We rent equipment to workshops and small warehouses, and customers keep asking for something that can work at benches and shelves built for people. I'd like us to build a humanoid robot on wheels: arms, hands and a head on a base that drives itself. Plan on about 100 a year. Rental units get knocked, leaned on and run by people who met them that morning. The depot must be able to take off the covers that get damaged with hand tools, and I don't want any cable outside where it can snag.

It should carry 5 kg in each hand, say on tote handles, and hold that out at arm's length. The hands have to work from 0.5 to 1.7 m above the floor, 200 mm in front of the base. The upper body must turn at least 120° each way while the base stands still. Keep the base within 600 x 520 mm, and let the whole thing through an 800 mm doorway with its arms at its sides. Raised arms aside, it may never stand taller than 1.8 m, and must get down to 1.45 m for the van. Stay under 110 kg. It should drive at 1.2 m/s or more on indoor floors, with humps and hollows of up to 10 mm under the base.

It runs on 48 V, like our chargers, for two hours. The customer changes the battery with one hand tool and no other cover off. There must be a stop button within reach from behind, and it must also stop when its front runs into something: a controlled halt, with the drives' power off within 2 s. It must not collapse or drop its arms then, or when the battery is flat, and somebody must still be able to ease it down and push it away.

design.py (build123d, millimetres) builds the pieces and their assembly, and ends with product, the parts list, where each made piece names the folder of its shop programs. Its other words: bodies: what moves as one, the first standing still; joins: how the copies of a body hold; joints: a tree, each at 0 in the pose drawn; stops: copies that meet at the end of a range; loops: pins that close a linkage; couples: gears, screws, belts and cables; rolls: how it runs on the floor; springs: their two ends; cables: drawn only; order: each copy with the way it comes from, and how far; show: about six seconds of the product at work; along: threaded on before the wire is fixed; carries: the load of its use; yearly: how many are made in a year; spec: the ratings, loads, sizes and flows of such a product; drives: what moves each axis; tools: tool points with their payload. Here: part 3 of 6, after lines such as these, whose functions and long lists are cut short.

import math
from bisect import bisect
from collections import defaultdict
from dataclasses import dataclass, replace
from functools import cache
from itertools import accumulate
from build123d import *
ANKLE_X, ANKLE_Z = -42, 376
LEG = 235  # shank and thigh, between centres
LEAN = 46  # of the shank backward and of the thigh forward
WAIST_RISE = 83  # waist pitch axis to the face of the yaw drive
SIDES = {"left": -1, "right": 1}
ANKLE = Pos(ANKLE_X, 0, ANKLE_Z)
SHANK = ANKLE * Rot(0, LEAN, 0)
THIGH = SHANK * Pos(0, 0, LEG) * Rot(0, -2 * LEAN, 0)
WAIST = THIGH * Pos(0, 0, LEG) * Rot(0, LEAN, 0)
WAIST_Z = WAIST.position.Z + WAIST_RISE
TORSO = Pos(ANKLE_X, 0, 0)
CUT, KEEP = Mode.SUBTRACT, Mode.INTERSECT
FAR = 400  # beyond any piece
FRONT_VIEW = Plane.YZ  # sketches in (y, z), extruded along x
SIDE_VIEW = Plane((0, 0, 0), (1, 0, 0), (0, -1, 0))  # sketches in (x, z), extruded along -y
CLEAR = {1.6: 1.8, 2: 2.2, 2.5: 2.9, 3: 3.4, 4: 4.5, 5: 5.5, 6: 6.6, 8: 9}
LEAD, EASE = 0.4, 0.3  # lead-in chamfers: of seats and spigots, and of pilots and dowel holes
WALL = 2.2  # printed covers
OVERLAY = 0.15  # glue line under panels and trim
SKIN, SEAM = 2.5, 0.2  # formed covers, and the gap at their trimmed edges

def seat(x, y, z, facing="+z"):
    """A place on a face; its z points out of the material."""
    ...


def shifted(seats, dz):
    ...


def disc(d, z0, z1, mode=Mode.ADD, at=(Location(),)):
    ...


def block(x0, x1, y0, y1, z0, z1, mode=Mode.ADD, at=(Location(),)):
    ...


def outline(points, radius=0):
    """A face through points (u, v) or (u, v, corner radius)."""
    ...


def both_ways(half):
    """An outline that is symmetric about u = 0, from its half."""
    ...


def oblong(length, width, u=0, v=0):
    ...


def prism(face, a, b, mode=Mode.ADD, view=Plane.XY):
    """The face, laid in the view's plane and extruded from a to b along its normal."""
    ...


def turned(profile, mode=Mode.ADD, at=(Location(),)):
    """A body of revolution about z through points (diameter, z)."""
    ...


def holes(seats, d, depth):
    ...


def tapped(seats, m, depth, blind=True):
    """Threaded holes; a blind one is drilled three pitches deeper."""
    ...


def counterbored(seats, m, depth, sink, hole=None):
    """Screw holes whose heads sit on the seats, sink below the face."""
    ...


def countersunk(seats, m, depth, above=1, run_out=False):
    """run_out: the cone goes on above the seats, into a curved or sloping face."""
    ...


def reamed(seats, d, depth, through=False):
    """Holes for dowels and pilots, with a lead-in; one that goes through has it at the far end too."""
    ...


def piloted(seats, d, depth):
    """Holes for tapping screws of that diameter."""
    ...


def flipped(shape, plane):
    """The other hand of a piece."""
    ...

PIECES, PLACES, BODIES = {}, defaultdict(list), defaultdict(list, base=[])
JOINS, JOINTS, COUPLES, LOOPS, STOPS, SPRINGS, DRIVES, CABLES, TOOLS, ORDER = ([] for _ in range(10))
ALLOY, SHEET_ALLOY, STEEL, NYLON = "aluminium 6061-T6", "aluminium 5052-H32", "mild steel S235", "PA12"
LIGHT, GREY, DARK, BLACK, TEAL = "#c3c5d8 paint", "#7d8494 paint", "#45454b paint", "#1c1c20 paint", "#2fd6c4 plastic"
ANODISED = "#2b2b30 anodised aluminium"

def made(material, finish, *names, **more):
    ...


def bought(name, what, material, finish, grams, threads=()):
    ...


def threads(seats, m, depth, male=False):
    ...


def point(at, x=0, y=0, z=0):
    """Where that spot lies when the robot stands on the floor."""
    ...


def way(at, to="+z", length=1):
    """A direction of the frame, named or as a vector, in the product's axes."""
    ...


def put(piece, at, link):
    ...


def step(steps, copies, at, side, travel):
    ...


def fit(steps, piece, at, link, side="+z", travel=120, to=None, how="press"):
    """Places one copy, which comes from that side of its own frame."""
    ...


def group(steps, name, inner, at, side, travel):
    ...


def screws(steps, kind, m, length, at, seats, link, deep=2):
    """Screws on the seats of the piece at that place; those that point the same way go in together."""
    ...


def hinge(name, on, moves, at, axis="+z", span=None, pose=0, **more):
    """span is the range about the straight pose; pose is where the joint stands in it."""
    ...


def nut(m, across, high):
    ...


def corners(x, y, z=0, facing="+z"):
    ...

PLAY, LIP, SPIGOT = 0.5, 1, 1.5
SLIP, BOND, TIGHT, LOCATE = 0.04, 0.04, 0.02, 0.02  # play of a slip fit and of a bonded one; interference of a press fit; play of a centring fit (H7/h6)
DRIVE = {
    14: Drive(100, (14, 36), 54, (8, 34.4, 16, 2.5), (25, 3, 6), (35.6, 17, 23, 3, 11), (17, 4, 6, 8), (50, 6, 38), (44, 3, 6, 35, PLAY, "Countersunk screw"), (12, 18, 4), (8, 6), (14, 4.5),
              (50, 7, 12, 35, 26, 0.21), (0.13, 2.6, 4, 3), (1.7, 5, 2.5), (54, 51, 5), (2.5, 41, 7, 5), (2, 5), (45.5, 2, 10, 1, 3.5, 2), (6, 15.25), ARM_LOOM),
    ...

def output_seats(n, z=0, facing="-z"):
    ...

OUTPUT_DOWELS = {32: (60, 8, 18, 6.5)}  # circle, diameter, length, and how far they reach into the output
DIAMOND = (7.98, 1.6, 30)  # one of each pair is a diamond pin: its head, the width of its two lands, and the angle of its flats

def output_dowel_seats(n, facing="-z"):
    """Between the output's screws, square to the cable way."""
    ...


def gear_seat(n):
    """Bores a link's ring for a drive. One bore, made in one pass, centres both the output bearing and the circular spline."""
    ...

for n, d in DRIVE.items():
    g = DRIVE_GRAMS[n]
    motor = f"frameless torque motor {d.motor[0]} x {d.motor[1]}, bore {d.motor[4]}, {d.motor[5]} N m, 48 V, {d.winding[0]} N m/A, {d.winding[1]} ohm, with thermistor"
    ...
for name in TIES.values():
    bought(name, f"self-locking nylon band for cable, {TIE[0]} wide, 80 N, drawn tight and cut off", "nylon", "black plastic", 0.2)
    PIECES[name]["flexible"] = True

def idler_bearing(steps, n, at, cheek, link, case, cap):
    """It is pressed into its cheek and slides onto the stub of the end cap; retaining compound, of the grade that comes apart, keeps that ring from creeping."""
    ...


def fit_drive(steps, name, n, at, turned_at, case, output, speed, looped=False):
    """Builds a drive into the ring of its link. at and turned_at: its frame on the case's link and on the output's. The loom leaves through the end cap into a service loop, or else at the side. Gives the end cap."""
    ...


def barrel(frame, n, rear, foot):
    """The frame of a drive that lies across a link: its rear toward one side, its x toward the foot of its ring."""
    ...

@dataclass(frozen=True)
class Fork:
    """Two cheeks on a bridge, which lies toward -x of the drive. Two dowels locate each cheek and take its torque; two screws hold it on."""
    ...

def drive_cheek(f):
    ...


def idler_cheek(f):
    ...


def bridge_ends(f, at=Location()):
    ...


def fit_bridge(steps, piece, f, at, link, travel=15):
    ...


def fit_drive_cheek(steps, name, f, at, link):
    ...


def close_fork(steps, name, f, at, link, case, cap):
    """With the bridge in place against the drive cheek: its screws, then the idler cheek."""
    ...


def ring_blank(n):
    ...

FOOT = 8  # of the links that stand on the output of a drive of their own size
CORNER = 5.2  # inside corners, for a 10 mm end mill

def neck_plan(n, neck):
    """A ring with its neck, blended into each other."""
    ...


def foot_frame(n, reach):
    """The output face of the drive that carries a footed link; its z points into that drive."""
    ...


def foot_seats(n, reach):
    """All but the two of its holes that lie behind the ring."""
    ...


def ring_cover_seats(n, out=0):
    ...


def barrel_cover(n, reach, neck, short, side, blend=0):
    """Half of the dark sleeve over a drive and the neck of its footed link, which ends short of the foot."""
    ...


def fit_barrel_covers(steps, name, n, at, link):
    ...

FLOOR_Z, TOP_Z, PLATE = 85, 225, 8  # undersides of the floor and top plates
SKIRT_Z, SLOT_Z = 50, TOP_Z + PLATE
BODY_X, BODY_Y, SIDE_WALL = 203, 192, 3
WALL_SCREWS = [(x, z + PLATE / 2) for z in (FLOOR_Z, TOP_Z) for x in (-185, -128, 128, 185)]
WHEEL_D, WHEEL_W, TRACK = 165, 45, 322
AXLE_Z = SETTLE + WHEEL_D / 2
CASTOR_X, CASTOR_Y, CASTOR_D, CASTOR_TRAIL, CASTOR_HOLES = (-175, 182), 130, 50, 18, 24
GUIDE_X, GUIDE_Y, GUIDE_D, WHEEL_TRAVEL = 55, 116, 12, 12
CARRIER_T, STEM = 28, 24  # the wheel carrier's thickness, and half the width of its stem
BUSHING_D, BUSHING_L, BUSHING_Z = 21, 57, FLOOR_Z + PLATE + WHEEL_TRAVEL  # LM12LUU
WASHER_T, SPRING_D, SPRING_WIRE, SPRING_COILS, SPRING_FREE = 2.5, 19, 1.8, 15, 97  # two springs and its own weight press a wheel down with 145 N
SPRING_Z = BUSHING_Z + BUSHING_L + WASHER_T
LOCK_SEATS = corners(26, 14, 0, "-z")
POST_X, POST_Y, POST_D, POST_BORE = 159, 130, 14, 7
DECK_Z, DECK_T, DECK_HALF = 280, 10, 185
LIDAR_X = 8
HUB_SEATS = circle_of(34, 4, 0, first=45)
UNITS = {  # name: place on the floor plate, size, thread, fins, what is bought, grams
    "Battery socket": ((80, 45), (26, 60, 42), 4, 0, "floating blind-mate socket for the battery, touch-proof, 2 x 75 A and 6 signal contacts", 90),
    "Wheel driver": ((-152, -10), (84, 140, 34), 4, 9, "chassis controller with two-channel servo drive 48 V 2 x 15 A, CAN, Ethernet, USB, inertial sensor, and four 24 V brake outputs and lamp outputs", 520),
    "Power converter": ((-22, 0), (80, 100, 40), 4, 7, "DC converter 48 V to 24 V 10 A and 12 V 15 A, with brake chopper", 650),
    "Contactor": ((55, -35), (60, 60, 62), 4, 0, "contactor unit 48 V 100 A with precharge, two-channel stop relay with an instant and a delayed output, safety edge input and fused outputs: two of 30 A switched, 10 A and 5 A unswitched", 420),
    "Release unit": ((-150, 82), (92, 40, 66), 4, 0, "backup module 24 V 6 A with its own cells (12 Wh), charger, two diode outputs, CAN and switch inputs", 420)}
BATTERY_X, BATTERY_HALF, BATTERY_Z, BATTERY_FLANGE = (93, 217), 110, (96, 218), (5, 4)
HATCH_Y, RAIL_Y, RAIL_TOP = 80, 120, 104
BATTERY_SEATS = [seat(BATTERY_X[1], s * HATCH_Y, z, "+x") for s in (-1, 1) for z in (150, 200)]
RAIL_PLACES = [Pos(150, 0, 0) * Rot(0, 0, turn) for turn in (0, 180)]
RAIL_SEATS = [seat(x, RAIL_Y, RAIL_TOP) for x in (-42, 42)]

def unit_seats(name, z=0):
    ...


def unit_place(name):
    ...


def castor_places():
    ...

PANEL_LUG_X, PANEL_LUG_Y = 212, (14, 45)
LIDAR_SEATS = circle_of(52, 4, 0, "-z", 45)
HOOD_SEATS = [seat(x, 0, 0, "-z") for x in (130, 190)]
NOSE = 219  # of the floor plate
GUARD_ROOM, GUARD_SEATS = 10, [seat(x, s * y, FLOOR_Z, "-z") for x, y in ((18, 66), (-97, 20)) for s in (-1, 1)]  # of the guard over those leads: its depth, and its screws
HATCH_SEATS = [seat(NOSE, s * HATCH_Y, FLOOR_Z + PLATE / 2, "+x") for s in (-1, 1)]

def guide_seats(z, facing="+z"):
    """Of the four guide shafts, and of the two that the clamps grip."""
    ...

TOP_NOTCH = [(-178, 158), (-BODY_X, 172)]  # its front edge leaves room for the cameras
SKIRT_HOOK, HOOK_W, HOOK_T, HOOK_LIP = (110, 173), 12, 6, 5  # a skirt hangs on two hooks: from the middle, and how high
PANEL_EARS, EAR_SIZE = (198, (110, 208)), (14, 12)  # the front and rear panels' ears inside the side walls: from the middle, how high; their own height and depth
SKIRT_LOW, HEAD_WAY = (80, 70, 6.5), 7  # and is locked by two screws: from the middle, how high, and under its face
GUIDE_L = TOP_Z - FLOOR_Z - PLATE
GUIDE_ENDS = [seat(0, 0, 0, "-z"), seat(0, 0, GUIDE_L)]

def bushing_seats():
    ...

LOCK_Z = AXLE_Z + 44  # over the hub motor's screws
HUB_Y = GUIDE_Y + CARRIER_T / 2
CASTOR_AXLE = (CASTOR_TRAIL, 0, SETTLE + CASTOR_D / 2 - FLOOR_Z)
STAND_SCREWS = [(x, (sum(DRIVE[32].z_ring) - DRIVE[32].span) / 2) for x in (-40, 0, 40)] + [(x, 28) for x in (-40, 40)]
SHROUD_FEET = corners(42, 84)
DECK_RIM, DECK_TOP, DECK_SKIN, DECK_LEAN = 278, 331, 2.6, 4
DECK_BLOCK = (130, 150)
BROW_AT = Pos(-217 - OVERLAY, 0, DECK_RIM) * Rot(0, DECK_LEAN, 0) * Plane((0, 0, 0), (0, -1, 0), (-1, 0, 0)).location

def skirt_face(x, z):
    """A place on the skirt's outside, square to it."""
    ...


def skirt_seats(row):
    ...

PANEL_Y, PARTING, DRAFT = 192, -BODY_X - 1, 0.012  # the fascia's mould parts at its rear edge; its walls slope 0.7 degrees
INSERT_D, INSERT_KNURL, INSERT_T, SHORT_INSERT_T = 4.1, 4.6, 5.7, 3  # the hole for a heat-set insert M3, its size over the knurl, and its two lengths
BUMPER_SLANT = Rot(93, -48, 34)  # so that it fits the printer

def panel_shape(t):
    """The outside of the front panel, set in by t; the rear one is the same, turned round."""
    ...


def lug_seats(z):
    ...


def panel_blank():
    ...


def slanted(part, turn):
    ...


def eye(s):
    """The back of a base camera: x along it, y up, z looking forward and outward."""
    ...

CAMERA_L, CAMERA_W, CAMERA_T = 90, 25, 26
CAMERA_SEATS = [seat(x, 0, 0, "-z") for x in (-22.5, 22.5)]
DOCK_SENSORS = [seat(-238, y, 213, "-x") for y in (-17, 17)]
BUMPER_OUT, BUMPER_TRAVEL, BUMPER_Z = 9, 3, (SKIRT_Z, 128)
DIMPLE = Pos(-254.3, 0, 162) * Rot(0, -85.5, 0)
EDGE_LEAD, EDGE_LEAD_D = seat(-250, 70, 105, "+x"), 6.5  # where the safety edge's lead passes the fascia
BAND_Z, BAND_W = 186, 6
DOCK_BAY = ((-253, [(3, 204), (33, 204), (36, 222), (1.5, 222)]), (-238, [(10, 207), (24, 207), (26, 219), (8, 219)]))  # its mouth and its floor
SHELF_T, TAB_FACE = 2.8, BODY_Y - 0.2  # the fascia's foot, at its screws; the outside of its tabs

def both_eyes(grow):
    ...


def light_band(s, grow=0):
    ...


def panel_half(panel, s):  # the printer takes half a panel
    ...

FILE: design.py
@cache
def fascia_shape(t):
    """The outside of the fascia, set in by t. Its top lies flush with the top plate."""
    top, foot, run = SLOT_Z - t, SKIRT_Z - 8 * t, 100
    side = [(PARTING - run, foot + 5), (PARTING, foot), (PARTING + run, foot), (PARTING + run, top + (DRAFT if t else -DRAFT) * run), (PARTING, top), (PARTING - run, top - DRAFT * run)]
    with BuildPart() as shape:
        add(panel_shape(t))
        prism(outline(side), -FAR, FAR, KEEP, SIDE_VIEW)
        for s, pocket in zip((-1, 1), both_eyes(t)):
            add(pocket, mode=CUT)
            bay = [(x + t, [(s * (y + a * t), z + b * t) for (y, z), (a, b) in zip(rim, ((-0.4, -1), (1, -1), (1, 1), (-0.4, 1)))]) for x, rim in DOCK_BAY]  # a faceted bay for each docking sensor
            loft([FRONT_VIEW.offset(x) * outline(rim, 2) for x, rim in bay], ruled=True, mode=CUT)
        prism(outline([(1.2 * t - 251, 223), (1.2 * t - 244, SLOT_Z + 1), (-260, SLOT_Z + 1)]), -48, 48, CUT, SIDE_VIEW)  # the brow between the scoops is bevelled
        if not t:
            turned([(0, -1.2), (14, -1.2), (22, 1), (0, 1)], CUT, [DIMPLE])
    return shape.part


def tab_seats():
    return [seat(-PANEL_EARS[0], s * TAB_FACE, z, "+y" if s > 0 else "-y") for s in (-1, 1) for z in PANEL_EARS[1]]


@cache
def fascia_moulding():
    (notch_x, notch_y), (_, mouth_y) = TOP_NOTCH
    with BuildPart() as shelf:  # its foot lies under the floor plate
        loft([FRONT_VIEW.offset(-PANEL_LUG_X - run) * outline(both_ways([(PANEL_LUG_Y[1] + 9 + run / 5, z) for z in (FLOOR_Z - SHELF_T - DRAFT * (run - 4), FLOOR_Z + DRAFT * (run - 8))])) for run in (-7, 55)], ruled=True)
        add(panel_shape(SKIN / 2), mode=KEEP)
    with BuildPart() as fascia:
        add(fascia_shape(0))
        add(fascia_shape(SKIN), mode=CUT)
        prism(outline([(x, y) for y, x in both_ways([(notch_y - SEAM, notch_x - SEAM), (mouth_y - SEAM, PARTING), (200, PARTING), (200, -FAR)])]), 0, FAR, KEEP)
        add(shelf.part)
        for s in (-1, 1):
            prism(light_band(s, 0.3), -FAR, PARTING - 10, CUT, FRONT_VIEW)
            for z in PANEL_EARS[1]:  # tabs reach in behind the side walls
                loft([FRONT_VIEW.offset(x) * Pos(s * (BODY_Y - 1.3), z) * Face.make_rect(thick, high) for x, thick, high in ((PARTING, 2.4, 16), (5.5 - PANEL_EARS[0], 2.1, 12))], ruled=True)
            holes([seat(p.X + 4, p.Y, p.Z, "+x") for p in ((eye(s) * a).position for a in shifted(CAMERA_SEATS, SKIN / 2))], 3.9, 8)
            holes([seat(eye(s).position.X + 6, eye(s).position.Y, eye(s).position.Z, "+x")], 10, 10)
        holes(shifted(DOCK_SENSORS, 2), 9.1, 9)
    return fascia.part


def make_fascia():
    with BuildPart() as fascia:
        add(fascia_moulding())
        holes(lug_seats(FLOOR_Z - SHELF_T - 1), CLEAR[4], 5)
        holes(shifted(tab_seats(), 1), INSERT_D, 5)
        holes([EDGE_LEAD], EDGE_LEAD_D, 8)
    return fascia.part


def make_short_insert():
    band = INSERT_D + 0.08
    with BuildPart() as insert:  # drawn to the roots of its knurl
        turned([(3, 0), (band, 0), (band, -2.2), (3.9, -2.2), (3.9, -SHORT_INSERT_T), (3, -SHORT_INSERT_T)])
    return insert.part


def lamp_seat(s):
    return seat(-231.5, s * 100, BAND_Z, "+x")


def lamp_holder(at, depth):
    block(-2.9, 2.9, -2.9, 2.9, -depth, 0, at=[at])
    holes([at], 3.1, 5)


def make_lamp():
    with BuildPart() as lamp:
        turned([(0, -4.5), (1, -4.5), (2.2, -4), (3, -3), (3, 0), (3.8, 0), (3.8, 1), (0, 1)])
    return lamp.part


def light_guide(s):
    with BuildPart() as guide:
        prism(light_band(s), -FAR, -200, view=FRONT_VIEW)
        add(panel_shape(-1.2), mode=KEEP)
        add(panel_shape(SKIN), mode=CUT)
        lamp_holder(lamp_seat(s), 13)
    return guide.part


def make_left_light_guide():
    return light_guide(-1)


def make_right_light_guide():
    return light_guide(1)


def make_dock_sensor():
    with BuildPart() as sensor:
        turned([(0, -10), (9, -10), (9, 0), (6, 0), (4, 1), (0, 1.3)])
    return sensor.part


def bumper_front(inset):
    low, high = BUMPER_Z
    return outline(both_ways([(184 - inset, low + inset), (184 - inset, high - inset)]), max(18 - inset, 4))


def make_bumper():
    """It floats on the safety edge, clear of the fascia."""
    with BuildPart() as bumper:
        prism(bumper_front(0), -FAR, -200, view=FRONT_VIEW)
        add(panel_shape(-BUMPER_OUT), mode=KEEP)
        front = [f for f in bumper.faces() if f.normal_at().X < -0.1]
        fillet([e for f in front for e in f.edges() if sum(e in g.edges() for g in front) == 1], 3)
        with BuildPart(mode=CUT):
            prism(bumper_front(WALL), -FAR, -200, view=FRONT_VIEW)
            add(panel_shape(WALL - BUMPER_OUT), mode=KEEP)
        add(panel_shape(-BUMPER_TRAVEL), mode=CUT)
    return slanted(bumper.part, BUMPER_SLANT)


def make_safety_edge():
    with BuildPart() as edge:
        prism(bumper_front(14), -FAR, -200, view=FRONT_VIEW)
        add(panel_shape(WALL + 0.05 - BUMPER_OUT), mode=KEEP)
        add(panel_shape(-0.05), mode=CUT)
    return edge.part


PANEL_PARTS = {  # name: place on the rear panel, thread, what is bought, finish, grams
    "Power switch": ((233, 152, 185), 19, "latching push switch 19 mm, 48 V, lit", "stainless steel", 25),
    "Charge socket": ((233, -152, 185), 16, "circular charging socket 16 mm, 3 poles, 10 A", "nickel", 22),
    "Release button": ((236, 152, 140), 19, "momentary push switch 19 mm, 2 NO", "yellow plastic", 25),
    "Release selector": ((236, -152, 140), 19, "rotary selector switch 19 mm, 5 positions", "black plastic", 25)}
PANEL_FLAT, PANEL_DEPTH, HATCH_GRIP = 3, 32, 6


def panel_seat(name):
    x, y, z = PANEL_PARTS[name][0]
    return seat(-x, -y, z, "-x")


def hatch_outline(gap):
    half = BATTERY_HALF + BATTERY_FLANGE[0] + 3 + gap
    return outline(both_ways([(60 - gap, FLOOR_Z + 1 - gap), (66 - gap, FLOOR_Z - 5 - gap), (half, FLOOR_Z - 5 - gap, 6), (half, SLOT_Z + gap)]))


@cache
def rear_panels():
    """Each is held at its foot and by two ears; from each ear a rib runs to the hatch, above and below its switches."""
    seats, hatch = [panel_seat(name) for name in PANEL_PARTS], BATTERY_HALF + 10
    with BuildPart() as panel:
        panel_blank()
        with BuildPart():
            disc(36, -PANEL_FLAT, 9, at=seats)
            for s in (-1, 1):
                for z in PANEL_EARS[1]:
                    prism(outline([(-FAR, s * hatch), (-226, s * hatch), (-BODY_X - 1, s * (BODY_Y - EAR_SIZE[1])), (-BODY_X - 1, s * BODY_Y), (-FAR, s * BODY_Y)]), z - SKIN / 2, z + SKIN / 2)
            add(panel_shape(1), mode=KEEP)
        disc(28, 0, 12, CUT, seats)
        for name, (_, m, *_) in PANEL_PARTS.items():
            holes([panel_seat(name)], m + 0.3, PANEL_FLAT)
        prism(hatch_outline(0.4), -FAR, -200, CUT, FRONT_VIEW)
    return panel.part


def make_battery_hatch():
    seats = BATTERY_SEATS + HATCH_SEATS
    with BuildPart() as hatch:
        prism(hatch_outline(0), BODY_X, FAR, view=FRONT_VIEW)
        add(Rot(0, 0, 180) * panel_shape(SKIN), mode=CUT)
        disc(13, 0, 60, at=seats)
        for s in (-1, 1):
            block(NOSE, NOSE + 60, s * HATCH_Y - 1.5, s * HATCH_Y + 1.5, FLOOR_Z + 4, 200)
        add(Rot(0, 0, 180) * panel_shape(0), mode=KEEP)
        counterbored(shifted(seats, HATCH_GRIP), 4, HATCH_GRIP, 60)
        for z in range(110, 160, 8):
            prism(oblong(120, 3.5, 0, z), BODY_X, FAR, CUT, FRONT_VIEW)  # vents
        prism(oblong(100, 24, 0, 190), BODY_X, FAR, CUT, FRONT_VIEW)  # hand grip
    return hatch.part


def make_switch_panel():
    return panel_half(rear_panels(), -1)


def make_socket_panel():
    return panel_half(rear_panels(), 1)


def panel_part(m, head):
    with BuildPart() as part:
        turned([(0, -PANEL_DEPTH), (m - 3, -PANEL_DEPTH), (m - 3, -12), (m, -12), (m, 0), *head])
    return part.part


def make_stop_button():
    return panel_part(22, [(29.5, 0), (29.5, 11), (22, 11), (22, 20), (40, 24), (40, 33), (28, 39), (0, 39)])


def make_power_switch():
    return panel_part(PANEL_PARTS["Power switch"][1], [(22, 0), (22, 1), (19, 2), (0, 2)])


def make_charge_socket():
    return panel_part(PANEL_PARTS["Charge socket"][1], [(19, 0), (19, 2), (16, 2), (16, 7), (13, 7), (13, 1), (0, 1)])


def make_release_button():
    return panel_part(PANEL_PARTS["Release button"][1], [(22, 0), (22, 2), (16, 2), (16, 4), (0, 4)])


def make_release_selector():
    with BuildPart() as selector:
        add(panel_part(PANEL_PARTS["Release selector"][1], [(22, 0), (22, 3), (0, 3)]))
        prism(oblong(20, 6), 3, 12)
    return selector.part


def make_panel_nut(m):
    return nut(m, m + 4, 4)


def make_depth_camera():
    with BuildPart() as camera:
        prism(oblong(CAMERA_L, CAMERA_W), 0, CAMERA_T)
        chamfer(camera.faces().sort_by(Axis.Z)[-1].edges(), 1.5)
        prism(oblong(CAMERA_L - 7, CAMERA_W - 7), CAMERA_T - 1, CAMERA_T, CUT)
        holes([seat(x, 0, CAMERA_T - 1) for x in (-27, 2, 12, 27)], 6, 1)
        tapped(CAMERA_SEATS, 3, 6, False)
    return camera.part


made(STEEL, BLACK, "Floor plate", "Side wall", "Deck plate")
made(ALLOY, "#33354a paint", "Top plate")
made(ALLOY, ANODISED, "Wheel carrier")
made(ALLOY, "aluminium", "Deck spacer")
made("alloy steel 42CrMo4", "blackened steel", "Deck post", threads=threads([seat(0, 0, -3)], 12, PLATE + 5, True) + threads([seat(0, 0, DECK_Z - SLOT_Z + DECK_T + 8)], 12, DECK_T + 5, True))
made("spring steel", "blackened steel", "Wheel spring")
made("ABS", LIGHT, "Front deck cover", "Rear deck cover")
made("ABS", GREY, "Side skirt")
made("acrylic", "#1f2733 plastic", "Skirt insert")
made("acrylic", "#55555e plastic", "Deck brow")
made(NYLON, GREY, "Skirt bezel")
made("ABS", DARK, "Fascia")
bought("Short insert", f"heat-set insert M3 x {SHORT_INSERT_T}, knurled {INSERT_KNURL}", "brass", "brass", 0.15, threads([seat(0, 0, 0)], 3, SHORT_INSERT_T))
made(NYLON, DARK, "Bumper", "Switch panel", "Socket panel", "Battery hatch")
made(NYLON, BLACK, "Battery rail", "Lead guard", "Connector hood", "Deck block", "Upper skirt block", "Lower skirt block")
made("resin", TEAL, "Left light guide", "Right light guide")
for name, (_, _, m, _, what, grams) in UNITS.items():
    bought(name, what, "aluminium", "dark grey paint", grams, threads(unit_seats(name), m, 2.5 * m))
STOP_BUTTON = (0, 22, "one-piece mushroom stop switch M22, latching, 2 NC, solder tabs", "red plastic", 60)
for name, (_, m, what, finish, grams) in (PANEL_PARTS | {"Stop button": STOP_BUTTON}).items():
    bought(name, what, "brass", finish, grams, [{"male": True, "d": m, "pitch": 1, "from": [0, 0, 0], "to": [0, 0, -12]}])
    bought(f"Panel nut {m}", f"panel nut M{m} x 1", "brass", "nickel", 6, [{"male": False, "d": m, "pitch": 1, "from": [0, 0, 0], "to": [0, 0, 4]}])
HUB_MOTOR, CASTOR = "hub servo motor 6.5 inch, 48 V 250 W, 8 N m, with encoder, brake and rubber tyre", "swivel castor, top plate 60 x 60, 50 x 24 polyurethane, 60 kg"
bought("Hub motor stator", HUB_MOTOR, "steel", "blackened steel", 1900, threads([Rot(180, 0, 0) * s for s in HUB_SEATS], 6, 14))
bought("Hub motor wheel", HUB_MOTOR, "rubber", "black rubber", 1700)
bought("Castor plate", CASTOR, "steel", "blackened steel", 110)
bought("Castor fork", CASTOR, "steel", "blackened steel", 78)
bought("Castor wheel", CASTOR, "polyurethane", "black plastic", 50)
bought("Battery", "slide-in lithium battery pack 48 V 15 Ah with protection, thermistor and 60 A fuse", "aluminium", "dark grey paint", 6400, threads(BATTERY_SEATS, 4, 10))
bought("Guide shaft", f"hardened linear shaft {GUIDE_D} h6 x {GUIDE_L}, tapped M6 at both ends", "bearing steel", "bright steel", 110, threads(GUIDE_ENDS, 6, 14))
bought("Suspension lock", f"spring-applied rod clamp for a shaft of {GUIDE_D}, 1000 N either way, released by 24 V 8 W, with a release screw", "aluminium", "dark grey anodised aluminium", 420, threads(LOCK_SEATS, 6, 15))
bought("Linear bushing", f"sealed linear ball bushing LM12LUU, {GUIDE_D} x {BUSHING_D} x {BUSHING_L}", "bearing steel", "bright steel", 80)
bought("Safety edge", "pressure-sensitive safety edge 340 x 54 x 7, self-adhesive, 8k2 end resistor, switches at 30 N", "rubber", "black rubber", 70)
bought("Dock sensor", "infrared docking receiver 9 mm, 5 V, wired", "plastic", "black plastic", 1)
PIECES["Spring washer"] = {"bought": "ISO7089 M12"}
bought("Lidar", "single-plane lidar 360 deg, 12 V 3 W", "plastic", "black plastic", 190, threads(LIDAR_SEATS, 3, 6))
bought("Depth camera", "stereo depth and colour camera 90 x 25 x 26, USB 5 V 3 W", "aluminium", "dark grey anodised aluminium", 95, threads(CAMERA_SEATS, 3, 6))
bought("Lamp", "LED 3 mm, cyan, with resistor for 12 V, 15 mA, wired", "plastic", "clear", 0.2)
PIECES["Post nut"] = {"bought": "ISO4035 M12"}
HERE = Location()
ROLLING = []

def build_chassis():
    fit(ORDER, "Floor plate", HERE, "base")
    for k, at in enumerate(castor_places(), 1):
        fork, wheel, axle = f"castor {k}", f"castor {k} wheel", at * seat(*CASTOR_AXLE, "+y")
        tyre = put("Castor wheel", axle, wheel)
        step(ORDER, [put("Castor plate", at, "base"), put("Castor fork", at, fork), tyre], at, "-z", 30)
        screws(ORDER, "Button screw", 6, 10, at, corners(CASTOR_HOLES, CASTOR_HOLES, -3, "-z"), "base")
        hinge(fork, "base", fork, at)
        hinge(wheel, fork, wheel, axle)
        ROLLING.append([wheel, tyre])
    for name, (_, _, m, *_) in UNITS.items():
        fit(ORDER, name, unit_place(name), "base", travel=40)
        screws(ORDER, "Button screw", m, {4: 16, 6: 20}[m], unit_place(name), unit_seats(name, -PLATE), "base")
    for at in RAIL_PLACES:
        fit(ORDER, "Battery rail", at, "base", travel=20)
        screws(ORDER, "Button screw", 4, 16, at, RAIL_SEATS, "base")
    step(ORDER, [put("Guide shaft", at, "base") for at in guide_seats(FLOOR_Z + PLATE)], HERE, "+z", 20)
    screws(ORDER, "Button screw", 6, 20, HERE, guide_seats(FLOOR_Z, "-z"), "base")
    for side, s in SIDES.items():
        link, wheel, out, aside = f"{side} wheel carrier", f"{side} wheel", "+y" if s > 0 else "-y", []
        at, hub = SIDE_VIEW.offset(-s * GUIDE_Y - CARRIER_T / 2).location, seat(0, s * HUB_Y, AXLE_Z, out)
        carrier = fit(aside, "Wheel carrier", at, link)
        for place in shifted(bushing_seats(), -BUSHING_L):
            fit(aside, "Linear bushing", at * place, link, travel=60, to=carrier, how="glue")
        lock = Plane((0, s * (GUIDE_Y - CARRIER_T / 2), LOCK_Z), (s, 0, 0), (0, -s, 0)).location
        fit(aside, "Suspension lock", lock, link, travel=20)
        screws(aside, "Button screw", 6, 40, lock, shifted(LOCK_SEATS, CARRIER_T), link)
        stator, tyre = put("Hub motor stator", hub, link), put("Hub motor wheel", hub, wheel)
        step(aside, [stator, tyre], hub, "+z", 20)
        screws(aside, "Button screw", 6, 40, hub, [Rot(180, 0, 0) * a for a in shifted(HUB_SEATS, CARRIER_T)], link)
        group(ORDER, link, aside, HERE, "+z", 230)
        for x in (-GUIDE_X, GUIDE_X):
            foot = Pos(x, s * GUIDE_Y, SPRING_Z)
            fit(ORDER, "Spring washer", foot * Pos(0, 0, -WASHER_T), link, travel=70)
            SPRINGS.append({"copy": fit(ORDER, "Wheel spring", foot, "base"), "from": [link, point(foot)], "to": ["base", point(foot, 0, 0, TOP_Z - SPRING_Z)]})
        JOINTS.append({"name": link, "type": "slide", "on": "base", "moves": link, "at": point(HERE, 0, s * GUIDE_Y, BUSHING_Z + BUSHING_L / 2), "axis": [0, 0, 1], "range": [-WHEEL_TRAVEL, WHEEL_TRAVEL]})
        hinge(wheel, link, wheel, Pos(0, s * TRACK / 2, AXLE_Z), "-y")
        STOPS.extend({"joint": link, "at": end, "between": [carrier, plate]} for end, plate in ((-WHEEL_TRAVEL, "Floor plate-1"), (WHEEL_TRAVEL, "Top plate-1")))
        DRIVES.append({"joint": wheel, "by": [stator, tyre], "rated": 8, "peak": 20, "speed": 1040, "brake": True})
        ROLLING.insert(0, [wheel, tyre])
    fit(ORDER, "Lead guard", HERE, "base", "-z", 30)
    screws(ORDER, "Button screw", 4, 20, HERE, shifted(GUARD_SEATS, GUARD_ROOM + WALL), "base")
    walls = [Rot(0, 0, turn) * SIDE_VIEW.offset(BODY_Y).location for turn in (0, 180)]
    for at in walls:
        fit(ORDER, "Side wall", at, "base", travel=20)
        screws(ORDER, "Button screw", 4, 10, at, [seat(x, z, SIDE_WALL) for x, z in WALL_SCREWS[:4]], "base")
    lid = []
    fit(lid, "Top plate", HERE, "base")
    fit(lid, "Lidar", Pos(LIDAR_X, 0, SLOT_Z), "base", travel=20)
    screws(lid, "Button screw", 3, 12, Pos(LIDAR_X, 0, TOP_Z), LIDAR_SEATS, "base")
    fit(lid, "Connector hood", Pos(0, 0, SLOT_Z), "base", travel=20)
    screws(lid, "Tapping screw", 2.9, 16, Pos(0, 0, TOP_Z), HOOD_SEATS, "base")
    for at in corners(POST_X, POST_Y, SLOT_Z):
        fit(lid, "Deck post", at, "base", travel=25)
        fit(lid, "Post nut", at * seat(0, 0, -PLATE, "-z"), "base", travel=15)
    group(ORDER, "top plate", lid, HERE, "+z", 40)
    screws(ORDER, "Button screw", 6, 20, HERE, guide_seats(SLOT_Z), "base")
    for at in walls:
        screws(ORDER, "Button screw", 4, 10, at, [seat(x, z, SIDE_WALL) for x, z in WALL_SCREWS[4:]], "base")


def cover_base():
    front, rear, back = [], {-1: [], 1: []}, Rot(0, 0, 180)
    fascia = fit(front, "Fascia", HERE, "base", "-x", 20)
    for at in tab_seats():
        fit(front, "Short insert", at, "base", travel=6, to=fascia)
    for side, s in SIDES.items():
        fit(front, "Depth camera", eye(s), "base", travel=60)
        screws(front, "Button screw", 3, 6, eye(s), shifted(CAMERA_SEATS, SKIN), "base")
        guide = fit(front, f"{side.title()} light guide", HERE, "base", "-x", 30, fascia, "glue")
        fit(front, "Lamp", lamp_seat(s), "base", travel=6, to=guide, how="glue")
        fit(front, "Dock sensor", DOCK_SENSORS[s > 0], "base", travel=30, to=fascia, how="glue")
    edge, bumper = fit(front, "Safety edge", HERE, "base", "-x", 30), put("Bumper", BUMPER_SLANT.inverse(), "base")
    step(front, [bumper], HERE, "-x", 40)
    JOINS.extend([edge, piece, "glue"] for piece in (fascia, bumper))
    fit(rear[-1], "Switch panel", back, "base")
    fit(rear[1], "Socket panel", back, "base")
    for name, ((_, y, _), m, *_) in PANEL_PARTS.items():
        steps = rear[-1 if y > 0 else 1]
        fit(steps, name, back * panel_seat(name), "base", travel=45)
        fit(steps, f"Panel nut {m}", back * panel_seat(name) * seat(0, 0, -PANEL_FLAT, "-z"), "base", travel=35)
    for name, steps, at in (("fascia", front, HERE), ("switch panel", rear[-1], back), ("socket panel", rear[1], back)):
        group(ORDER, name, steps, at, "-x", 90)
    walls = shifted(tab_seats(), BODY_Y + SIDE_WALL - TAB_FACE)
    screws(ORDER, "Button screw", 4, 10, HERE, lug_seats(FLOOR_Z - SHELF_T), "base")
    screws(ORDER, "Button screw", 3, 8, HERE, walls, "base")
    screws(ORDER, "Button screw", 4, 12, back, lug_seats(FLOOR_Z - 6), "base")
    screws(ORDER, "Tapping screw", 2.9, 13, back, walls, "base")
    drawer = []
    fit(drawer, "Battery", HERE, "base")
    fit(drawer, "Battery hatch", HERE, "base", "+x", 20)
    screws(drawer, "Cap screw", 4, 14, HERE, shifted(BATTERY_SEATS, HATCH_GRIP), "base", 40)
    group(ORDER, "battery", drawer, HERE, "+x", 180)
    screws(ORDER, "Cap screw", 4, 14, HERE, shifted(HATCH_SEATS, HATCH_GRIP), "base", 40)
    for at in (HERE, back):
        aside = []
        skirt = fit(aside, "Side skirt", at, "base")
        for piece, row in (("Upper skirt block", SKIRT_HOOK), ("Lower skirt block", SKIRT_LOW)):
            for x in (0, 2 * row[0]):
                fit(aside, piece, at * Pos(x, 0, 0), "base", "+y", 30, skirt, "glue")
        ORDER.extend([{"group": skirt.lower(), "steps": aside}, {"put": ["@" + skirt.lower()], "path": [way(at, "+z", HOOK_LIP + 0.5), way(at, "-y", 50)]}])
        screws(ORDER, "Countersunk screw", 3, 20, at, skirt_seats(SKIRT_LOW), "base")
        for piece in ("Skirt bezel", "Skirt insert"):
            fit(ORDER, piece, at * skirt_face(0, SKIRT_HOOK[1]) * Pos(0, 0, OVERLAY), "base", travel=20, to=skirt, how="glue")


# ---------------------------------------------------------------- pedestal and leg
BIG = DRIVE[32]
LEG_IN, LEG_PLATE = BIG.span / 2, 13  # inner faces and thickness of the shank's plates
ARCH_R, ARCH_IN, ARCH_OUT = 88, 98, 131
ARCH_FOOT = DECK_TOP - ANKLE_Z
STAND_DROP = ANKLE_Z - DECK_Z - DECK_T
SHANK_BRIDGE = (-22, 56, 100, 122)  # front, rear, from, to
SHANK_SCREWS = (-13, 17, 44)
ARCH_SCREWS = [(x, -12) for x in (-66, 66)]
TRUNK_WAY = 6  # depth of the trunk's groove in shank and thigh
THIGH_FORK = Fork(32, 10, 40, (63, 91), (-26, 26), (8, 20, 16), (8, 20, 19), ("Countersunk screw", 20), stagger=7, groove=TRUNK_WAY)
THIGH_SCREWS, THIGH_GRIP = (-15, 15), 13
THIGH_SPIGOT = (45, 23.5, 10)  # on the ring's end, bedded in a pocket of the bridge: it takes the twist, and sets knee and waist parallel
TRUNK_SLOT = 126  # from the knee to where the trunk crosses the thigh's neck
NECK_D = 80


def leg_drive(frame, foot):
    return barrel(frame, 32, "+y", foot)


def stand(z0, z1, radius, seats):
    prism(outline([(STAND_DROP, -radius), (STAND_DROP, radius), (0, radius), (0, -radius)]), z0, z1)
    disc(2 * radius, z0, z1)
    tapped([seat(STAND_DROP, x, y + LEG_IN, "+x") for x, y in seats], 8, 16)


def make_ankle_stand():
    with BuildPart() as part:
        stand(*BIG.z_ring, BIG.od / 2, STAND_SCREWS[:3])
        gear_seat(32)
    return part.part


def make_ankle_steady():
    mid = STAND_SCREWS[3][1] + LEG_IN
    with BuildPart() as part:
        stand(mid - 8, mid + 8, 54, STAND_SCREWS[3:])
        disc(BIG.can[0] + SLIP, mid - 8, mid + 8, CUT)
    return part.part


def shank_profile():
    """In (fore and aft, along the shank)."""
    with BuildSketch() as plan:
        with BuildLine():
            ThreePointArc((-52, 18), (0, -55), (54, -10))
            FilletPolyline((54, -10), (72, 125), (72, 185), (57, LEG + 15), radius=150)
            ThreePointArc((57, LEG + 15), (0, LEG + 59), (-54, LEG - 24))
            FilletPolyline((-54, LEG - 24), (-32, 165), (-32, 80), (-52, 18), radius=90)
        make_face()
    return plan.sketch.face()


def shank_plate(z0, z1):
    """In the ankle output's frame: x along the shank, y rearward."""
    prism(Plane((0, 0, 0), (0, 1, 0), (0, 0, -1)) * shank_profile(), z0, z1)


def shank_seats(z, facing):
    return [seat(sum(SHANK_BRIDGE[2:]) / 2, y, z, facing) for y in SHANK_SCREWS]


SINK = 4  # of the screw heads in the shank's plates
BEVEL = 2.5
SPIGOT_PLAY = 0.3  # round the outputs' spigots in the drive plate, which the pins locate


def shank_dowel_seats():
    return [Pos(x, 0, 0) * s for x in (0, LEG) for s in output_dowel_seats(32, "+z")]


def make_shank_drive_plate():
    """At ankle and knee, a round dowel places it on the output and a diamond pin clocks it; both share the torque with the screws"""
    ends = [Pos(0, 0, 0), Pos(LEG, 0, 0)]
    with BuildPart() as plate:
        shank_plate(-LEG_PLATE, 0)
        chamfer(plate.faces().sort_by(Axis.Z)[0].edges(), BEVEL)
        reamed(ends, BIG.roller[2] + SPIGOT_PLAY, TRUNK_WAY)
        reamed(shank_dowel_seats(), OUTPUT_DOWELS[32][1] - TIGHT, LEG_PLATE)
        prism(oblong(LEG, BIG.loom_way, LEG / 2), -TRUNK_WAY, 0, CUT)  # cable way
        counterbored([at * s for at in ends for s in output_seats(32, SINK - LEG_PLATE)] + shank_seats(SINK - LEG_PLATE, "-z"), 6, LEG_PLATE, SINK)
    return plate.part


def make_shank_idler_plate():
    with BuildPart() as plate:
        shank_plate(BIG.span, BIG.span + LEG_PLATE)
        chamfer(plate.faces().sort_by(Axis.Z)[-1].edges(), BEVEL)
        for x in (0, LEG):
            turned([(0, 0), (BIG.ball[1] + 2 * LEAD, 0), (BIG.ball_seat, LEAD), (BIG.ball_seat, BIG.ball[2]), (BIG.ball[1] - 2, BIG.ball[2]), (BIG.ball[1] - 2, BIG.ball[2] + 1), (0, BIG.ball[2] + 1)], CUT, [Pos(x, 0, BIG.span)])
        counterbored(shank_seats(BIG.span + LEG_PLATE - SINK, "+z"), 6, LEG_PLATE, SINK)
    return plate.part


def shank_cover_seats(s, out=0):
    """The rear cover is screwed to the bridge's back; the front one, by two lugs inside, to its underside."""
    front, rear, low, high = SHANK_BRIDGE
    return [seat((low + high) / 2, rear + out, LEG_IN + z, "+y") if s > 0 else seat(low - out, front + 10, LEG_IN + z, "-x") for z in (-25, 25)]


FACING_T, TAPE = 0.5, 0.05


def make_shank_facing():
    """A sheet inside the bevel of each plate, which hides the screws. Its tape peels off."""
    with BuildSketch() as plan:
        add(shank_profile())
        offset(amount=-BEVEL)
    with BuildPart() as facing:
        prism(Plane((0, 0, 0), (0, 1, 0), (0, 0, -1)) * plan.sketch.face(), 0, FACING_T)
    return facing.part


def make_shank_bridge():
    y0, y1, x0, x1 = SHANK_BRIDGE
    with BuildPart() as part:
        block(x0, x1, y0, y1, 0, BIG.span)
        tapped(shank_seats(0, "-z") + shank_seats(BIG.span, "+z"), 6, 13)
        tapped(shank_cover_seats(-1) + shank_cover_seats(1), 3, 8)
    return part.part


SHUTTER_R = ARCH_R - 7.5  # clears the waist's drum when the knee is folded


def make_shank_front_cover():
    """With a shutter that closes the shroud's slot, and a ribbed floor under the knee."""
    front = SHANK_BRIDGE[0]
    with BuildPart() as cover:
        disc(2 * SHUTTER_R, 0.3, BIG.span - 0.3)
        prism(outline([(0, 0), (-52, -112), (120, -112), (120, -31), (60, -31)]), 0, BIG.span, KEEP)
        disc(2 * (SHUTTER_R - WALL), 0, BIG.span, CUT)
        prism(outline([(70, -38), (75, -33), (92, -31), (136, -31), (136, -20), (150, 0), (150, 30), (147.5, 30), (147.5, 1), (133.5, -19), (133.5, -28.5), (90, -28.5), (73.5, -30.5), (68.5, -36.5)]), 0.3, BIG.span - 0.3)
        for z in range(16, 100, 16):
            prism(outline([(135, -21), (153, -8), (160, 30), (149, 30), (149, 0)]), z, z + 2)
        for lug in shank_cover_seats(-1):
            x, y, z = lug.position
            prism(outline([(x - 4, y + 5), (x - 4, -29), (x + 18, -29), (x + 18, front), (x, front), (x, y + 5)]), z - 6, z + 6)
        holes(shank_cover_seats(-1, 4), CLEAR[3], 4)
    return cover.part


def make_shank_rear_cover():
    rear = SHANK_BRIDGE[1]
    with BuildPart() as cover:
        prism(outline([(52, 58), (125, 69, 100), (190, 69), (190, 66.5), (125, 66.5, 100), (52, 55.5)]), 0.3, BIG.span - 0.3)
        disc(12, 0, 65.5 - rear, at=shank_cover_seats(1))
        counterbored(shank_cover_seats(1, 4), 3, 4, 15)
    return cover.part


def arch(inset, low=ARCH_FOOT):
    r = ARCH_R - inset
    with BuildSketch() as face:
        with BuildLine():
            Polyline((r, 0), (r, low), (-r, low), (-r, 0))
            ThreePointArc((-r, 0), (0, r), (r, 0))
        make_face()
    return face.sketch.face()


def arch_seats(y):
    return [seat(x, -y, z, "-y") for x, z in ARCH_SCREWS]


SHROUD_FLANGE = 5


def make_ankle_shroud():
    with BuildPart() as shroud:
        prism(arch(0), -ARCH_IN, ARCH_IN, view=SIDE_VIEW)
        prism(arch(WALL), -ARCH_IN, ARCH_IN, CUT, SIDE_VIEW)
        prism(outline([(-40, 100), (-40, 0), (0, -60), (100, -60), (100, 100)]), -LEG_IN - LEG_PLATE - 1.5, LEG_IN + LEG_PLATE + 1.5, CUT, SIDE_VIEW)  # the shank's slot
        for s in (-1, 1):
            block(1 - ARCH_R, ARCH_R - 1, s * 77, s * ARCH_IN, ARCH_FOOT, ARCH_FOOT + SHROUD_FLANGE)
            for x, z in ARCH_SCREWS:
                block(x - math.copysign(6, x), math.copysign(ARCH_R - 1.5, x), s * 84, s * ARCH_IN, z - 6, z + 6)
        piloted([Rot(0, 0, turn) * a for turn in (0, 180) for a in arch_seats(ARCH_IN)], 2.9, 12)
        holes([Pos(0, 0, ARCH_FOOT + SHROUD_FLANGE) * s for s in SHROUD_FEET], CLEAR[4], SHROUD_FLANGE)
    return shroud.part


def make_ankle_cover():
    def dome(inset):
        with BuildPart() as part:
            prism(arch(inset, ARCH_FOOT - 30), ARCH_IN, ARCH_OUT - inset, view=SIDE_VIEW)
            fillet([e for e in part.faces().sort_by(Axis.Y)[0].edges() if e.center().Z > ARCH_FOOT - 29], 20 - inset)
        return part.part

    with BuildPart() as cover:
        add(dome(0))
        add(dome(WALL), mode=CUT)
        block(-FAR, FAR, -FAR, FAR, -FAR, ARCH_FOOT + 0.3, CUT)
        disc(10, 0, ARCH_OUT - ARCH_IN - 1.5, at=arch_seats(ARCH_IN))
        counterbored(arch_seats(ARCH_IN + 4), 3, 4, 40)
    return cover.part


THIGH_BRIDGE = LEG - THIGH_FORK.reach[1]  # from the knee


def thigh_ring_seats(x, facing):
    return [seat(x, y, sum(BIG.z_ring) / 2, facing) for y in THIGH_SCREWS]


def spigot_plan(grow):
    wide, thick = (size / 2 + grow for size in THIGH_SPIGOT[:2])
    mid = sum(BIG.z_ring) / 2
    return outline(both_ways([(wide, mid - thick), (wide, mid + thick)]), CORNER + grow)


def make_thigh_ring():
    shoulder = THIGH_BRIDGE - THIGH_SPIGOT[2] - EASE
    with BuildPart() as link:
        prism(neck_plan(32, [(30, -48), (75, -24, 40), (shoulder, -24), (shoulder, 26), (30, 48)]), *BIG.z_ring)
        prism(spigot_plan(0), shoulder, THIGH_BRIDGE, view=FRONT_VIEW)
        chamfer(link.faces().sort_by(Axis.X)[-1].edges(), LEAD)
        gear_seat(32)
        tapped(thigh_ring_seats(THIGH_BRIDGE, "+x"), 8, 20)
        prism(Pos(TRUNK_SLOT, 0) * Rot(0, 0, 90) * oblong(BIG.loom_way + 3, 7), *BIG.z_ring, CUT)  # cable way
    return link.part


def make_thigh_bridge():
    near, far = THIGH_FORK.reach
    with BuildPart() as part:
        block(-far, -near, *THIGH_FORK.sides, 0, BIG.span)
        block(-far - THIGH_SPIGOT[2], -far, *THIGH_FORK.sides, 0, sum(BIG.z_ring))
        prism(spigot_plan(BOND / 2), -FAR, -far, CUT, FRONT_VIEW)
        counterbored(thigh_ring_seats(THIGH_GRIP - far, "+x"), 8, THIGH_GRIP, far - near)
        bridge_ends(THIGH_FORK)
    return part.part


def thigh_cover_seats(z, facing):
    return [seat(-52, y, z, facing) for y in (-12, 12)]


def thigh_cheek(blank, z, facing):
    with BuildPart() as cheek:
        add(blank)
        tapped(thigh_cover_seats(z, facing), 3, THIGH_FORK.thick, False)
    return cheek.part


def make_thigh_drive_cheek():
    return thigh_cheek(drive_cheek(THIGH_FORK), -THIGH_FORK.thick, "-z")


def make_thigh_idler_cheek():
    return thigh_cheek(idler_cheek(THIGH_FORK), BIG.span + THIGH_FORK.thick, "+z")


THIGH_OUT, THIGH_BLEND = LEG_IN + THIGH_FORK.thick + 3.5, 5
HIP_FLAT = leg_drive(Pos(0, 0, LEG), "+z")  # the waist pitch drive's frame in the thigh's


def thigh_shape(t):
    knee, hip = 62 - t, 46 - t
    with BuildSketch() as side:
        with BuildLine():
            ThreePointArc((-0.8 * knee, 0.6 * knee), (0, -knee), (knee, 0))
            FilletPolyline((knee, 0), (56 - t, 115), (56 - t, 160), (0.995 * hip, LEG + 0.1 * hip), radius=120)
            ThreePointArc((0.995 * hip, LEG + 0.1 * hip), (0, LEG + hip), (-0.99 * hip, LEG - 0.14 * hip))
            FilletPolyline((-0.99 * hip, LEG - 0.14 * hip), (t - 31, 140), (t - 29, 75), (-0.8 * knee, 0.6 * knee), radius=40)
        make_face()
    narrow, wide = LEG_IN - 1.2 - t, THIGH_OUT - t
    with BuildPart() as shape:
        prism(side.sketch.face(), -FAR, FAR, view=SIDE_VIEW)
        prism(outline(both_ways([(narrow, -80), (narrow, 112 + t / 3, 30), (wide, 140 + t / 3, 25), (wide, 300)])), -FAR, FAR, KEEP, FRONT_VIEW)
        flanks = [f for f in shape.faces() if abs(f.normal_at().Y) > 0.5]
        fillet([e for f in flanks for e in f.edges() if sum(e in g.edges() for g in flanks) == 1], THIGH_BLEND - t)
    return shape.part


THIGH_SLANT = Rot(0, 22, 0)  # so that its covers fit the printer


@cache
def make_left_thigh_cover():
    with BuildPart() as cover:
        add(thigh_shape(0))
        add(thigh_shape(WALL + 0.3), mode=CUT)
        disc(BIG.od + 1, -FAR, -40, CUT, [seat(0, 0, 0, "+y")])
        disc(BIG.od + 9, -LEG_IN, LEG_IN, CUT, [seat(0, 0, LEG, "+y")])
        prism(outline([(0, LEG), (40, 160), (90, 140), (90, LEG)]), -46, 46, CUT, SIDE_VIEW)  # the waist's neck swings in here
        seats = [HIP_FLAT * s for s in thigh_cover_seats(-THIGH_FORK.thick, "-z")]
        disc(11, 0, 2, at=seats)
        countersunk(shifted(seats, 3.5), 3, 3.5)
        block(-FAR, FAR, -FAR, -0.1, -FAR, FAR, KEEP)
    return slanted(cover.part, THIGH_SLANT)


def make_right_thigh_cover():
    return flipped(make_left_thigh_cover(), Plane.XZ)


WAIST_GRIPS, NECK_STEP = (23.5, 18), 79  # the solid neck's length under its screws, before and behind its step, where the trunk comes in
WAIST_UNDER, WAIST_BUTTRESS = WAIST_RISE - WAIST_GRIPS[0], (22, 66)  # the neck's underside; the buttress's half width and height
WAIST_ROOT = WAIST_UNDER - CORNER, math.sqrt((BIG.od / 2 + CORNER) ** 2 - (WAIST_UNDER - CORNER) ** 2)  # centre of the radius between neck and ring


def waist_seats():
    """The neck's screws: the long ones and the short ones."""
    seats = [s * Pos(0, 0, -FOOT) for s in foot_seats(32, WAIST_RISE)]
    return shifted(seats[:4], WAIST_GRIPS[0]), shifted(seats[4:], WAIST_GRIPS[1])


def make_waist_link():
    """The solid neck grows out of the ring's whole width. A low buttress reaches from it to the ring's edge"""
    (low, high), foot, (x, y), (toe, crest), r = BIG.z_ring, [foot_frame(32, WAIST_RISE)], WAIST_ROOT, WAIST_BUTTRESS, NECK_D / 2
    touch = math.atan2(low - LEG_IN, toe) + math.acos(r / math.hypot(toe, low - LEG_IN))  # where the buttress runs into the neck
    with BuildPart() as link:
        disc(NECK_D, x - WAIST_RISE, 0, at=foot)
        prism(outline(both_ways([(toe, low), (r * math.cos(touch), LEG_IN + r * math.sin(touch))])), x, crest, view=FRONT_VIEW)
        block(0, WAIST_UNDER, -FAR, FAR, high, FAR, CUT)
        block(0, WAIST_RISE - WAIST_GRIPS[1], -FAR, FAR, NECK_STEP, FAR, CUT)
        prism(outline([(0, 0), (x, -y), (x, y)]), low, high)
        for s in (-1, 1):
            block(0, WAIST_UNDER, s * y, s * FAR, 0, high, CUT)
            disc(2 * CORNER, 0, high, CUT, [Pos(x, s * y, 0)])
        ring_blank(32)
        reamed(foot, BIG.pilot_bore, SPIGOT + PLAY)
        prism(Pos(0, LEG_IN + 6) * Rot(0, 0, 90) * oblong(28, 16), WAIST_UNDER, WAIST_RISE, CUT, FRONT_VIEW)  # cable way
        for seats, grip in zip(waist_seats(), WAIST_GRIPS):
            holes(seats, CLEAR[6], grip)
        gear_seat(32)
        tapped(ring_cover_seats(32), 3, 5)
    return link.part


def waist_drum(side):
    """Its collar ends under the neck, and it has a window for the neck's root."""
    (low, high), half = BIG.z_ring, WAIST_ROOT[1] - 1
    with BuildPart() as drum:
        add(barrel_cover(32, WAIST_RISE, NECK_D, WAIST_GRIPS[1] + SEAM, side, 3))
        block(WAIST_UNDER - SEAM, FAR, -FAR, FAR, low - SEAM, NECK_STEP + SEAM, CUT)
        block(0, FAR, -half, half, low - SEAM, high + SEAM, CUT)
    return drum.part


def make_waist_drum_a():
    return waist_drum(1)


def make_waist_drum_b():
    return waist_drum(-1)


made(ALLOY, ANODISED, "Ankle stand", "Ankle steady", "Shank drive plate", "Shank idler plate", "Shank bridge", "Thigh ring", "Thigh bridge", "Thigh drive cheek", "Thigh idler cheek")
made("aluminium 7075-T6", ANODISED, "Waist link")
made(NYLON, "#38383e paint", "Shank front cover", "Shank rear cover", "Left thigh cover", "Right thigh cover")
made(NYLON, DARK, "Ankle shroud", "Waist drum A", "Waist drum B")
made(NYLON, LIGHT, "Ankle cover")
ANKLE_CASE, ANKLE_OUT = leg_drive(ANKLE, "-z"), leg_drive(SHANK, "+z")
KNEE_CASE, KNEE_OUT = leg_drive(THIGH, "+z"), ANKLE_OUT * Pos(LEG, 0, 0)
HIP_CASE, HIP_OUT = leg_drive(WAIST, "+z"), THIGH * HIP_FLAT
YAW_OUT = HIP_CASE * foot_frame(32, WAIST_RISE)
WAIST_MOUNT, YAW_CLOCK = Pos(0, 0, WAIST_Z), Rot(0, 0, 30)  # turned by one pitch of its bolts, so that the trunk leaves it beside the back shell's post
YAW_CASE = TORSO * WAIST_MOUNT * YAW_CLOCK


made(SHEET_ALLOY, ANODISED, "Shank facing")

def build_leg():
    deck, waist, thigh = [], [], []
    fit(deck, "Deck plate", HERE, "base")
    fit(deck, "Ankle stand", ANKLE_CASE, "base", "-x", 30)
    ankle_cap = fit_drive(deck, "ankle", 32, ANKLE_CASE, ANKLE_OUT, "base", "shank", 45)
    fit(deck, "Ankle steady", ANKLE_CASE, "base", travel=50)
    screws(deck, "Cap screw", 8, 25, HERE, [seat(ANKLE_X + x, y, DECK_Z, "-z") for x, y in STAND_SCREWS], "base")
    group(ORDER, "deck", deck, HERE, "+z", 40)
    for at in corners(POST_X, POST_Y, DECK_Z + DECK_T):
        fit(ORDER, "Post nut", at, "base", travel=15)

    fit(waist, "Waist mount", TORSO * WAIST_MOUNT, "torso")
    fit_drive(waist, "waist yaw", 32, YAW_CASE, YAW_OUT, "torso", "waist", 90, True)
    fit(waist, "Waist link", HIP_CASE, "waist", "-x", 20)
    for seats, length in zip(waist_seats(), (35, 30)):
        screws(waist, "Cap screw", 6, length, HIP_CASE, seats, "waist")
    hip_cap = fit_drive(waist, "waist pitch", 32, HIP_CASE, HIP_OUT, "waist", "thigh", 60)
    fit_barrel_covers(waist, "Waist drum", 32, HIP_CASE, "waist")

    thigh_ring = fit(thigh, "Thigh ring", KNEE_CASE, "thigh")
    knee_cap = fit_drive(thigh, "knee", 32, KNEE_CASE, KNEE_OUT, "thigh", "shank", 60)
    JOINS.append([fit_bridge(thigh, "Thigh bridge", THIGH_FORK, HIP_OUT, "thigh", 20), thigh_ring, "glue"])  # retaining compound fills the spigot's play
    screws(thigh, "Cap screw", 8, 30, HIP_OUT, thigh_ring_seats(THIGH_GRIP - THIGH_FORK.reach[1], "+x"), "thigh", 16)
    group(thigh, "waist", waist, HIP_OUT, "+x", 60)
    fit_drive_cheek(thigh, "Thigh", THIGH_FORK, HIP_OUT, "thigh")
    close_fork(thigh, "Thigh", THIGH_FORK, HIP_OUT, "thigh", "waist", hip_cap)
    for side, s in SIDES.items():
        fit(thigh, f"{side.title()} thigh cover", THIGH * THIGH_SLANT.inverse(), "thigh", "+y" if s > 0 else "-y", 80)
        screws(thigh, "Countersunk screw", 3, 10, HIP_OUT, thigh_cover_seats(LEG_IN + s * THIGH_OUT, "+z" if s > 0 else "-z"), "thigh")

    aside, (_, pin, length, reach) = [], OUTPUT_DOWELS[32]
    drive_plate, plain, diamond = fit(aside, "Shank drive plate", ANKLE_OUT, "shank"), f"Dowel pin {pin}x{length}", f"Diamond pin {pin}x{length}"
    PIECES[plain] = {"bought": f"ISO2338 {pin}x{length}"}
    bought(diamond, f"diamond locating pin, hardened, shank {pin} m6 x {length - reach}, head {DIAMOND[0]} x {reach} with lands of {DIAMOND[1]}", "bearing steel", "bright steel", 6)
    for name, at in zip((plain, diamond) * 2, shifted(shank_dowel_seats(), reach - length)):  # the press holds each diamond pin by its flats, with the lands along the shank
        fit(aside, name, ANKLE_OUT * at, "shank", travel=length, to=drive_plate)
    ORDER.extend([{"group": "drive plate", "steps": aside}, {"put": ["@drive plate"], "path": [way(ANKLE_OUT, "-z", reach + PLAY), way(ANKLE_OUT, "+x", 30), way(HERE, "+z", 150)]}])  # along the shank, the dowels pass beside the spigot
    screws(ORDER, "Button screw", 6, 20, ANKLE_OUT, output_seats(32, SINK - LEG_PLATE), "shank")
    group(ORDER, "thigh", thigh, ANKLE_OUT, "+z", 130)
    aside = []
    fit(aside, "Shank bridge", ANKLE_OUT, "shank")
    for piece, s in (("Shank front cover", -1), ("Shank rear cover", 1)):
        fit(aside, piece, ANKLE_OUT, "shank", (0, s, 0), 30)
        screws(aside, "Button screw", 3, 10, ANKLE_OUT, shank_cover_seats(s, 4), "shank", 12)
    group(ORDER, "shank bridge with covers", aside, ANKLE_OUT, "+z", 130)
    screws(ORDER, "Button screw", 6, 20, ANKLE_OUT, [Pos(LEG, 0, 0) * s for s in output_seats(32, SINK - LEG_PLATE)] + shank_seats(SINK - LEG_PLATE, "-z"), "shank")
    aside = []
    plate = fit(aside, "Shank idler plate", ANKLE_OUT, "shank")
    for at, case, cap in ((ANKLE_OUT, "base", ankle_cap), (KNEE_OUT, "thigh", knee_cap)):
        idler_bearing(aside, 32, at, plate, "shank", case, cap)
    ORDER.extend([{"group": "idler plate", "steps": aside}, {"put": ["@idler plate"], "path": [way(ANKLE_OUT, "+z", 7.5), way(HERE, "+z", 30), way(ANKLE_OUT, "+z", 60)]}])
    screws(ORDER, "Button screw", 6, 20, ANKLE_OUT, shank_seats(BIG.span + LEG_PLATE - SINK, "+z"), "shank")
    for z, side, to in ((-LEG_PLATE - TAPE - FACING_T, "-z", drive_plate), (BIG.span + LEG_PLATE + TAPE, "+z", plate)):
        facing = put("Shank facing", ANKLE_OUT * Pos(0, 0, z), "shank")
        ORDER.append({"put": [facing], "path": [way(ANKLE_OUT, side, 2), way(HERE, "+z", 150)]})
        JOINS.append([facing, to, "glue"])
    step(ORDER, [put("Deck spacer", Pos(ANKLE_X, 0, DECK_Z + DECK_T) * s, "base") for s in SHROUD_FEET], HERE, "+z", 20)
    for half, s, blocks in (("Front deck cover", -1, (-DECK_BLOCK[0], ANKLE_X)), ("Rear deck cover", 1, (DECK_BLOCK[0],))):  # the front half's second pair of blocks bears both edges of the seam
        aside = []
        cover = fit(aside, half, HERE, "base")
        for x in blocks:
            for y in (-DECK_BLOCK[1], DECK_BLOCK[1]):
                fit(aside, "Deck block", Pos(x, y, DECK_Z + DECK_T), "base", "-z", 30, cover, "glue")
        if s < 0:
            fit(aside, "Deck brow", BROW_AT, "base", travel=10, to=cover, how="glue")
        ORDER.extend([{"group": half.lower(), "steps": aside}, {"put": ["@" + half.lower()], "path": [[0, 0, 5], [200 * s, 0, 0]]}])
    fit(ORDER, "Ankle shroud", ANKLE, "base", "-x", 200)
    for s in (-1, 1):  # put in from the open sides
        screws(ORDER, "Cap screw", 4, 55, ANKLE * Pos(0, 0, ARCH_FOOT + SHROUD_FLANGE), [a for a in SHROUD_FEET if a.position.Y * s > 0], "base")
        ORDER[-1] = {"put": ORDER[-1]["put"], "path": [[0, 0, 57], [0, s * 30, 0]]}
    for at in (ANKLE, ANKLE * Rot(0, 0, 180)):
        fit(ORDER, "Ankle cover", at, "base", "-y", 30)
        screws(ORDER, "Tapping screw", 2.9, 13, at, arch_seats(ARCH_IN + 4), "base")
    hinge("ankle", "base", "shank", SHANK, "+y", (0, 75), LEAN)
    hinge("knee", "shank", "thigh", THIGH, "-y", (0, 145), 2 * LEAN)
    hinge("waist pitch", "thigh", "waist", WAIST, "+y", (-45, 110), LEAN)
    hinge("waist yaw", "waist", "torso", YAW_CASE, "+z", (-150, 150))


# ---------------------------------------------------------------- torso
MID = DRIVE[20]
FRAME_IN, FRAME_T = 42, 5  # the frame's front and back plates
FRAME_OUT = FRAME_IN + FRAME_T
MOUNT_HALF, MOUNT_FROM, MOUNT_SCREWS = 38, 14, (-24, 24)
WING, WING_SCREWS, YAW_ROOM = 72, (65, (18, 30.5)), (45, 938)  # the waist mount's half width and its screws; the frame's notch for the yaw drive and its service loop
CHEST_DEPTH, BACK_POST, POST_HEIGHTS = 70, 60, (955, 1062)
CHEST, BACK = -(FRAME_OUT + CHEST_DEPTH + SKIN), FRAME_OUT + BACK_POST + SKIN
BRACES = {"Upper": (72, 1062), "Lower": (66, 874)}  # the chest shell's posts: from the middle, and how high
TORSO_ROWS = [  # z, half width, front, back, fullness (back, front)
    (760, 147, CHEST, BACK, (2.9, 2.9)), (870, 147, CHEST, BACK, (2.9, 2.9)), (940, 149, CHEST, BACK, (3, 3.1)), (1000, 155, CHEST, BACK, (3.1, 3.6)),
    (1045, 163, CHEST, BACK, (3.2, 4)), (1085, 166, CHEST, BACK, (3.2, 4.2)), (1120, 167, -113, 105, (3.2, 4.2)), (1160, 166, -95, 93, (3.2, 4)), (1195, 162, -76, 76, (3, 3.3)),
    (1216, 138, -65, 63, (2.8, 2.8)), (1238, 93, -54, 50, (2.4, 2.4)), (1258, 55, -45, 39, (2.1, 2.1)), (1280, 38, -41, 31, (2, 2)), (1330, 34, -40, 28, (2, 2))]
SHELL_Z, ARMHOLE_Y, COWL_TOP, NAPE = (848, 1238), 156, 1308, 18
BELLY_Z, LIGHT_Z = 772, 841
MIC_Z, MIC_L, MIC_W, BUTTON_Z = 1162, 146, 20, 1191
NECK_BLOCK = (1180, 1196)
COMPUTER_Z, CONTROLLER_Z, FAN_Z, FAN_Y, NECK_LEAD_Z = 995, 1000, 995, 33, 1110
COMPUTER_SEATS, CONTROLLER_SEATS = corners(46, 46, 0, "-z"), corners(30, 68, 0, "-z")
FAN_SEATS = [seat(a * 25, a * 25, 15) for a in (-1, 1)]
COMPUTER_AT, CONTROLLER_AT = seat(FRAME_IN, 0, COMPUTER_Z, "-x"), seat(FRAME_OUT, 0, CONTROLLER_Z, "+x")
FAN_PLACES = [seat(-FRAME_OUT, s * FAN_Y, FAN_Z, "-x") for s in (-1, 1)]
# Loudspeaker and microphones each have a sealed way of their own to the outside, 350 apart
MIC_AT, MIC_SEATS, MIC_NOSE, MIC_PORTS = seat(-FRAME_OUT, 0, MIC_Z, "-x"), [seat(0, y, 4) for y in (-66, 66)], 38, (-51, -17, 17, 51)
FOAM_T, FOAM_FITTED = 3, 2
SCOOP, SPEAKER_SIZE = (72, 14, 797, -70), (30, 70, 17)  # the scoop under the belly: width, height, middle and back wall; the loudspeaker lies face down on its roof
SPEAKER_AT, SPEAKER_SEATS = Pos(-78, 0, 807), [seat(0, y, 4) for y in (-39, 39)]
BELLY_SCREWS = [(y, 810) for y in (-52, 52)]
STOP_AT, STOP_DECK, STOP_HOLE = seat(101, 0, 1100, "+x"), 5, 42  # the stop button stands out of the back, at a hand's height
STOP_SEATS = [seat(FRAME_OUT + 4, y, STOP_AT.position.Z, "+x") for y in (-36, 36)]
TO_CHEST = Rot(0, 0, 180)  # a second one stands out of the chest, on the same bracket turned round
SEAM_SCREW = (55, 143.6, 985, 22, 7)  # joins the shells at each side: its place, and how far it is turned to the rear and down
